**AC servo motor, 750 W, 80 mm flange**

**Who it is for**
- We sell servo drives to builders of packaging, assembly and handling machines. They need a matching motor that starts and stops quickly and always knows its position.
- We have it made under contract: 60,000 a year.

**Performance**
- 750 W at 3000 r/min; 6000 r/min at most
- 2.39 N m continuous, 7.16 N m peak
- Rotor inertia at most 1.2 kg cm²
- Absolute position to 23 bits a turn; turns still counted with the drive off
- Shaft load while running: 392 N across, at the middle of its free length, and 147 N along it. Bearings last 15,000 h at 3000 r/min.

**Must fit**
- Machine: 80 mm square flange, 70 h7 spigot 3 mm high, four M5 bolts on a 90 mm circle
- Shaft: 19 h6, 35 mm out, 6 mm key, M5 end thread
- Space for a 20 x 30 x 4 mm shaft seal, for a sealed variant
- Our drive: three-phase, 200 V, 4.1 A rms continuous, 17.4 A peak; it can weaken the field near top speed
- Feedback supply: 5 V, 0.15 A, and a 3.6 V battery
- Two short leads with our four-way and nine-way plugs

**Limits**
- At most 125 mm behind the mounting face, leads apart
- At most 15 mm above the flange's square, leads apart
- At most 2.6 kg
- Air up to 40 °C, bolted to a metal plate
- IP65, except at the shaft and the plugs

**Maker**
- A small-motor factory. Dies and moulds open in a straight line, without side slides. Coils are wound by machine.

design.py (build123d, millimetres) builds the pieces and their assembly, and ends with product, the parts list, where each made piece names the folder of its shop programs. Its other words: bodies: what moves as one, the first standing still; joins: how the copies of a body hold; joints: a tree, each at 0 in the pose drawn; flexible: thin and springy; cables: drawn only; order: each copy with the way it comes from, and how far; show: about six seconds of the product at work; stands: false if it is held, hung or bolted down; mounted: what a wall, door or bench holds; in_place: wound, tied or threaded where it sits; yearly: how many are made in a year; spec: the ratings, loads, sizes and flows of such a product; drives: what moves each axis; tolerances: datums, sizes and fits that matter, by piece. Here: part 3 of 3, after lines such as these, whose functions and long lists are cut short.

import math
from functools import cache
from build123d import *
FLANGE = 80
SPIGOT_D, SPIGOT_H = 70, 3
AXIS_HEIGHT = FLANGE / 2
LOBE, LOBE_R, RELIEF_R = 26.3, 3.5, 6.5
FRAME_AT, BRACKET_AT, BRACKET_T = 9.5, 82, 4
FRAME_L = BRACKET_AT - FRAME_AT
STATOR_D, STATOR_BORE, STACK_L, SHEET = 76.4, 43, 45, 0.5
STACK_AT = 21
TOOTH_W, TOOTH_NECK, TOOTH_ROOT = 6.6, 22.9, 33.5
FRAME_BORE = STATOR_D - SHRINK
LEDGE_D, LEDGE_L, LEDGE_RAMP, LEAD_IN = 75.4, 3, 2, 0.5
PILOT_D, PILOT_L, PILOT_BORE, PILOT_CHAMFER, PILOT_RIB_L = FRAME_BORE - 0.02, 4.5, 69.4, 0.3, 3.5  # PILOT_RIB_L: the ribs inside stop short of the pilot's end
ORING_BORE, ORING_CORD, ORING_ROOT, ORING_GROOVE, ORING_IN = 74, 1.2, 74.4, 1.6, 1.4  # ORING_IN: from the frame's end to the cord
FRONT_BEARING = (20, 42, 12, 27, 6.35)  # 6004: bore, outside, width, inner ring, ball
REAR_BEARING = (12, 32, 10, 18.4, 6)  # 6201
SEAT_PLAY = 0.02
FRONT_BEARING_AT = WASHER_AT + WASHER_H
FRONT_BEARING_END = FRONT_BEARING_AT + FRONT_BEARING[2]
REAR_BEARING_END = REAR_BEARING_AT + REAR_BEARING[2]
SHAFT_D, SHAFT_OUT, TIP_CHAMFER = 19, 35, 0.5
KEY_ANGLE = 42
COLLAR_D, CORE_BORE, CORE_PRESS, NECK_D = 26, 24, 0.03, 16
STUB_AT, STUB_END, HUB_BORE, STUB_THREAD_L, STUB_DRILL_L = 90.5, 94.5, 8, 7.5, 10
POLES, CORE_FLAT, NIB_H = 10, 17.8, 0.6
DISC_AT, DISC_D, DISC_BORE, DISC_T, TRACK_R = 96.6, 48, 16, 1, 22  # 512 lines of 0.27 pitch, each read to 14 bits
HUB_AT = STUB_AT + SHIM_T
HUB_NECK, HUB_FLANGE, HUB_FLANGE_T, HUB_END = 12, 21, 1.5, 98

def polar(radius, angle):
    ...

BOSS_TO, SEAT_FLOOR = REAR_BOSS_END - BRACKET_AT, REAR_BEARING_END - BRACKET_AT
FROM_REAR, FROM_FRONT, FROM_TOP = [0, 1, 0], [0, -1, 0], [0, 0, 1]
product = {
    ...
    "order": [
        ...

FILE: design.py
        {"put": ["Power plug-1", "Encoder plug-1"], "from": FROM_TOP, "travel": 100},  # they come crimped on their leads
        {"put": ["Key-1"], "from": [-polar(1, KEY_ANGLE)[0], 0, polar(1, KEY_ANGLE)[1]], "travel": 10},
        {"put": ["Warning label-1"], "from": [-1, 0, 0], "travel": 5},
    ],
    "show": [{"move": {"shaft": 90}, "seconds": 0.8}, {"move": {"shaft": -90}, "seconds": 1}, {"move": {"shaft": 1440}, "seconds": 2.7, "steady": True}, {"move": {"shaft": 1080}, "seconds": 1.5}],
    "tolerances": {
        "Shaft": {"general": "ISO 2768-mK", "datums": [[0, COLLAR_D / 2 - 1, FRONT_BEARING_END], [0, FRONT_BEARING[0] / 2, FRONT_BEARING_AT + 1]], "features": [
            {"at": [0, SHAFT_D / 2, -SHAFT_OUT / 2], "size": "h6", "position": 0.02, "ra": 0.8},
            {"at": [0, FRONT_BEARING[0] / 2, FRONT_BEARING_AT + 1], "size": [0, 0.011], "ra": 0.4},  # both journals are k5, whose band starts 0.001 or 0.002 higher
            {"at": [0, (CORE_BORE + CORE_PRESS) / 2, STACK_AT + STACK_L / 2], "size": "js5", "position": 0.01, "ra": 0.8},
            {"at": [0, REAR_BEARING[0] / 2, REAR_BEARING_END - 2], "size": [0, 0.009], "position": 0.01, "ra": 0.4},
            {"at": [0, (HUB_BORE - SEAT_PLAY) / 2, STUB_AT + 1], "size": "h6", "position": 0.01, "ra": 0.8}]},
        "Front flange": {"general": "ISO 2768-mK", "datums": [[SPIGOT_D / 2 + 2, 0, 0], [SPIGOT_D / 2, 0, -SPIGOT_H / 2]], "features": [
            {"at": [SPIGOT_D / 2, 0, -SPIGOT_H / 2], "size": "h7", "ra": 1.6},
            {"at": [PILOT_D / 2, 0, FRAME_AT + PILOT_L - 1], "size": "js6", "position": 0.03, "ra": 1.6},
            {"at": [ORING_ROOT / 2, 0, FRAME_AT + ORING_IN], "size": "h9", "ra": 1.6},
            {"at": [(FRONT_BEARING[1] + SEAT_PLAY) / 2, 0, FRONT_BEARING_AT + 1], "size": "JS7", "position": 0.03, "ra": 0.8}]},
        "Rear bracket": {"general": "ISO 2768-mK", "datums": [[FLANGE / 2 - 2, LOBE / 2 + 2, 0], [PILOT_D / 2, 0, 1 - PILOT_L]], "features": [
            {"at": [PILOT_D / 2, 0, 1 - PILOT_L], "size": "js6", "ra": 1.6},
            {"at": [ORING_ROOT / 2, 0, -ORING_IN], "size": "h9", "ra": 1.6},
            {"at": [REAR_BEARING[1] / 2, 0, SEAT_FLOOR - 2], "size": "H6", "position": 0.02, "ra": 0.8},
            {"at": [REAR_BEARING[1] / 2 - 1, 0, SEAT_FLOOR], "place": 0.05}]},
        "Encoder hub": {"general": "ISO 2768-fH", "datums": [[HUB_NECK / 2 - 0.8, 0, 0], [HUB_BORE / 2, 0, 2]], "features": [
            {"at": [HUB_BORE / 2, 0, 2], "size": "H7", "ra": 0.8},
            {"at": [HUB_FLANGE / 2 - 1, 0, DISC_AT - HUB_AT], "place": 0.02}]},
        "Rotor lamination": {"general": "ISO 2768-mK", "datums": [[CORE_FLAT - 0.6, 0, 0], [CORE_BORE / 2, 0, SHEET / 2]], "features": [{"at": [CORE_BORE / 2, 0, SHEET / 2], "size": "JS6"}]},
        "Stator lamination": {"general": "ISO 2768-mK", "datums": [[TOOTH_ROOT - 3, 0, 0], [0, STATOR_D / 2, SHEET / 2]], "features": [{"at": [0, STATOR_D / 2, SHEET / 2], "size": [-0.02, 0.02]}]},  # from a carbide die's choke ring
        "Frame": {"general": "ISO 2768-mK", "datums": [[FLANGE / 2 - 2, LOBE / 2 + 2, FRAME_L], [FRAME_BORE / 2, 0, FRAME_L / 2]], "features": [
            {"at": [FRAME_BORE / 2, 0, FRAME_L / 2], "size": "H6", "ra": 1.6},
            {"at": [FRAME_BORE / 2, 0, PILOT_L - 1], "size": "H6", "position": 0.03, "ra": 1.6},
            {"at": [(FRAME_BORE + LEDGE_D) / 4, 0, STACK_AT - FRAME_AT], "place": 0.1}]},
    },
    "stands": False,
    "mounted": ["Front flange-1"],
    # The 200 V come from the drive, not straight from the mains. IP65 holds except at the shaft, which has no seal in this version, and at the lead ends
    "spec": {"grams": 2300, "volts": 200, "watts": 750, "ip": 65, "rpm": 6000, "mates": [["Front flange-1", "PCD 90"], ["Shaft-1", "M5"]],
             "loads": [{"on": "Shaft-1", "newtons": 392, "way": [0, 0, -1], "at": [0, -SHAFT_OUT / 2, AXIS_HEIGHT]}, {"on": "Shaft-1", "newtons": 147, "way": FROM_REAR, "at": [0, -SHAFT_OUT, AXIS_HEIGHT]},
                       {"joint": "shaft", "newton_metres": 7.16}]},
}
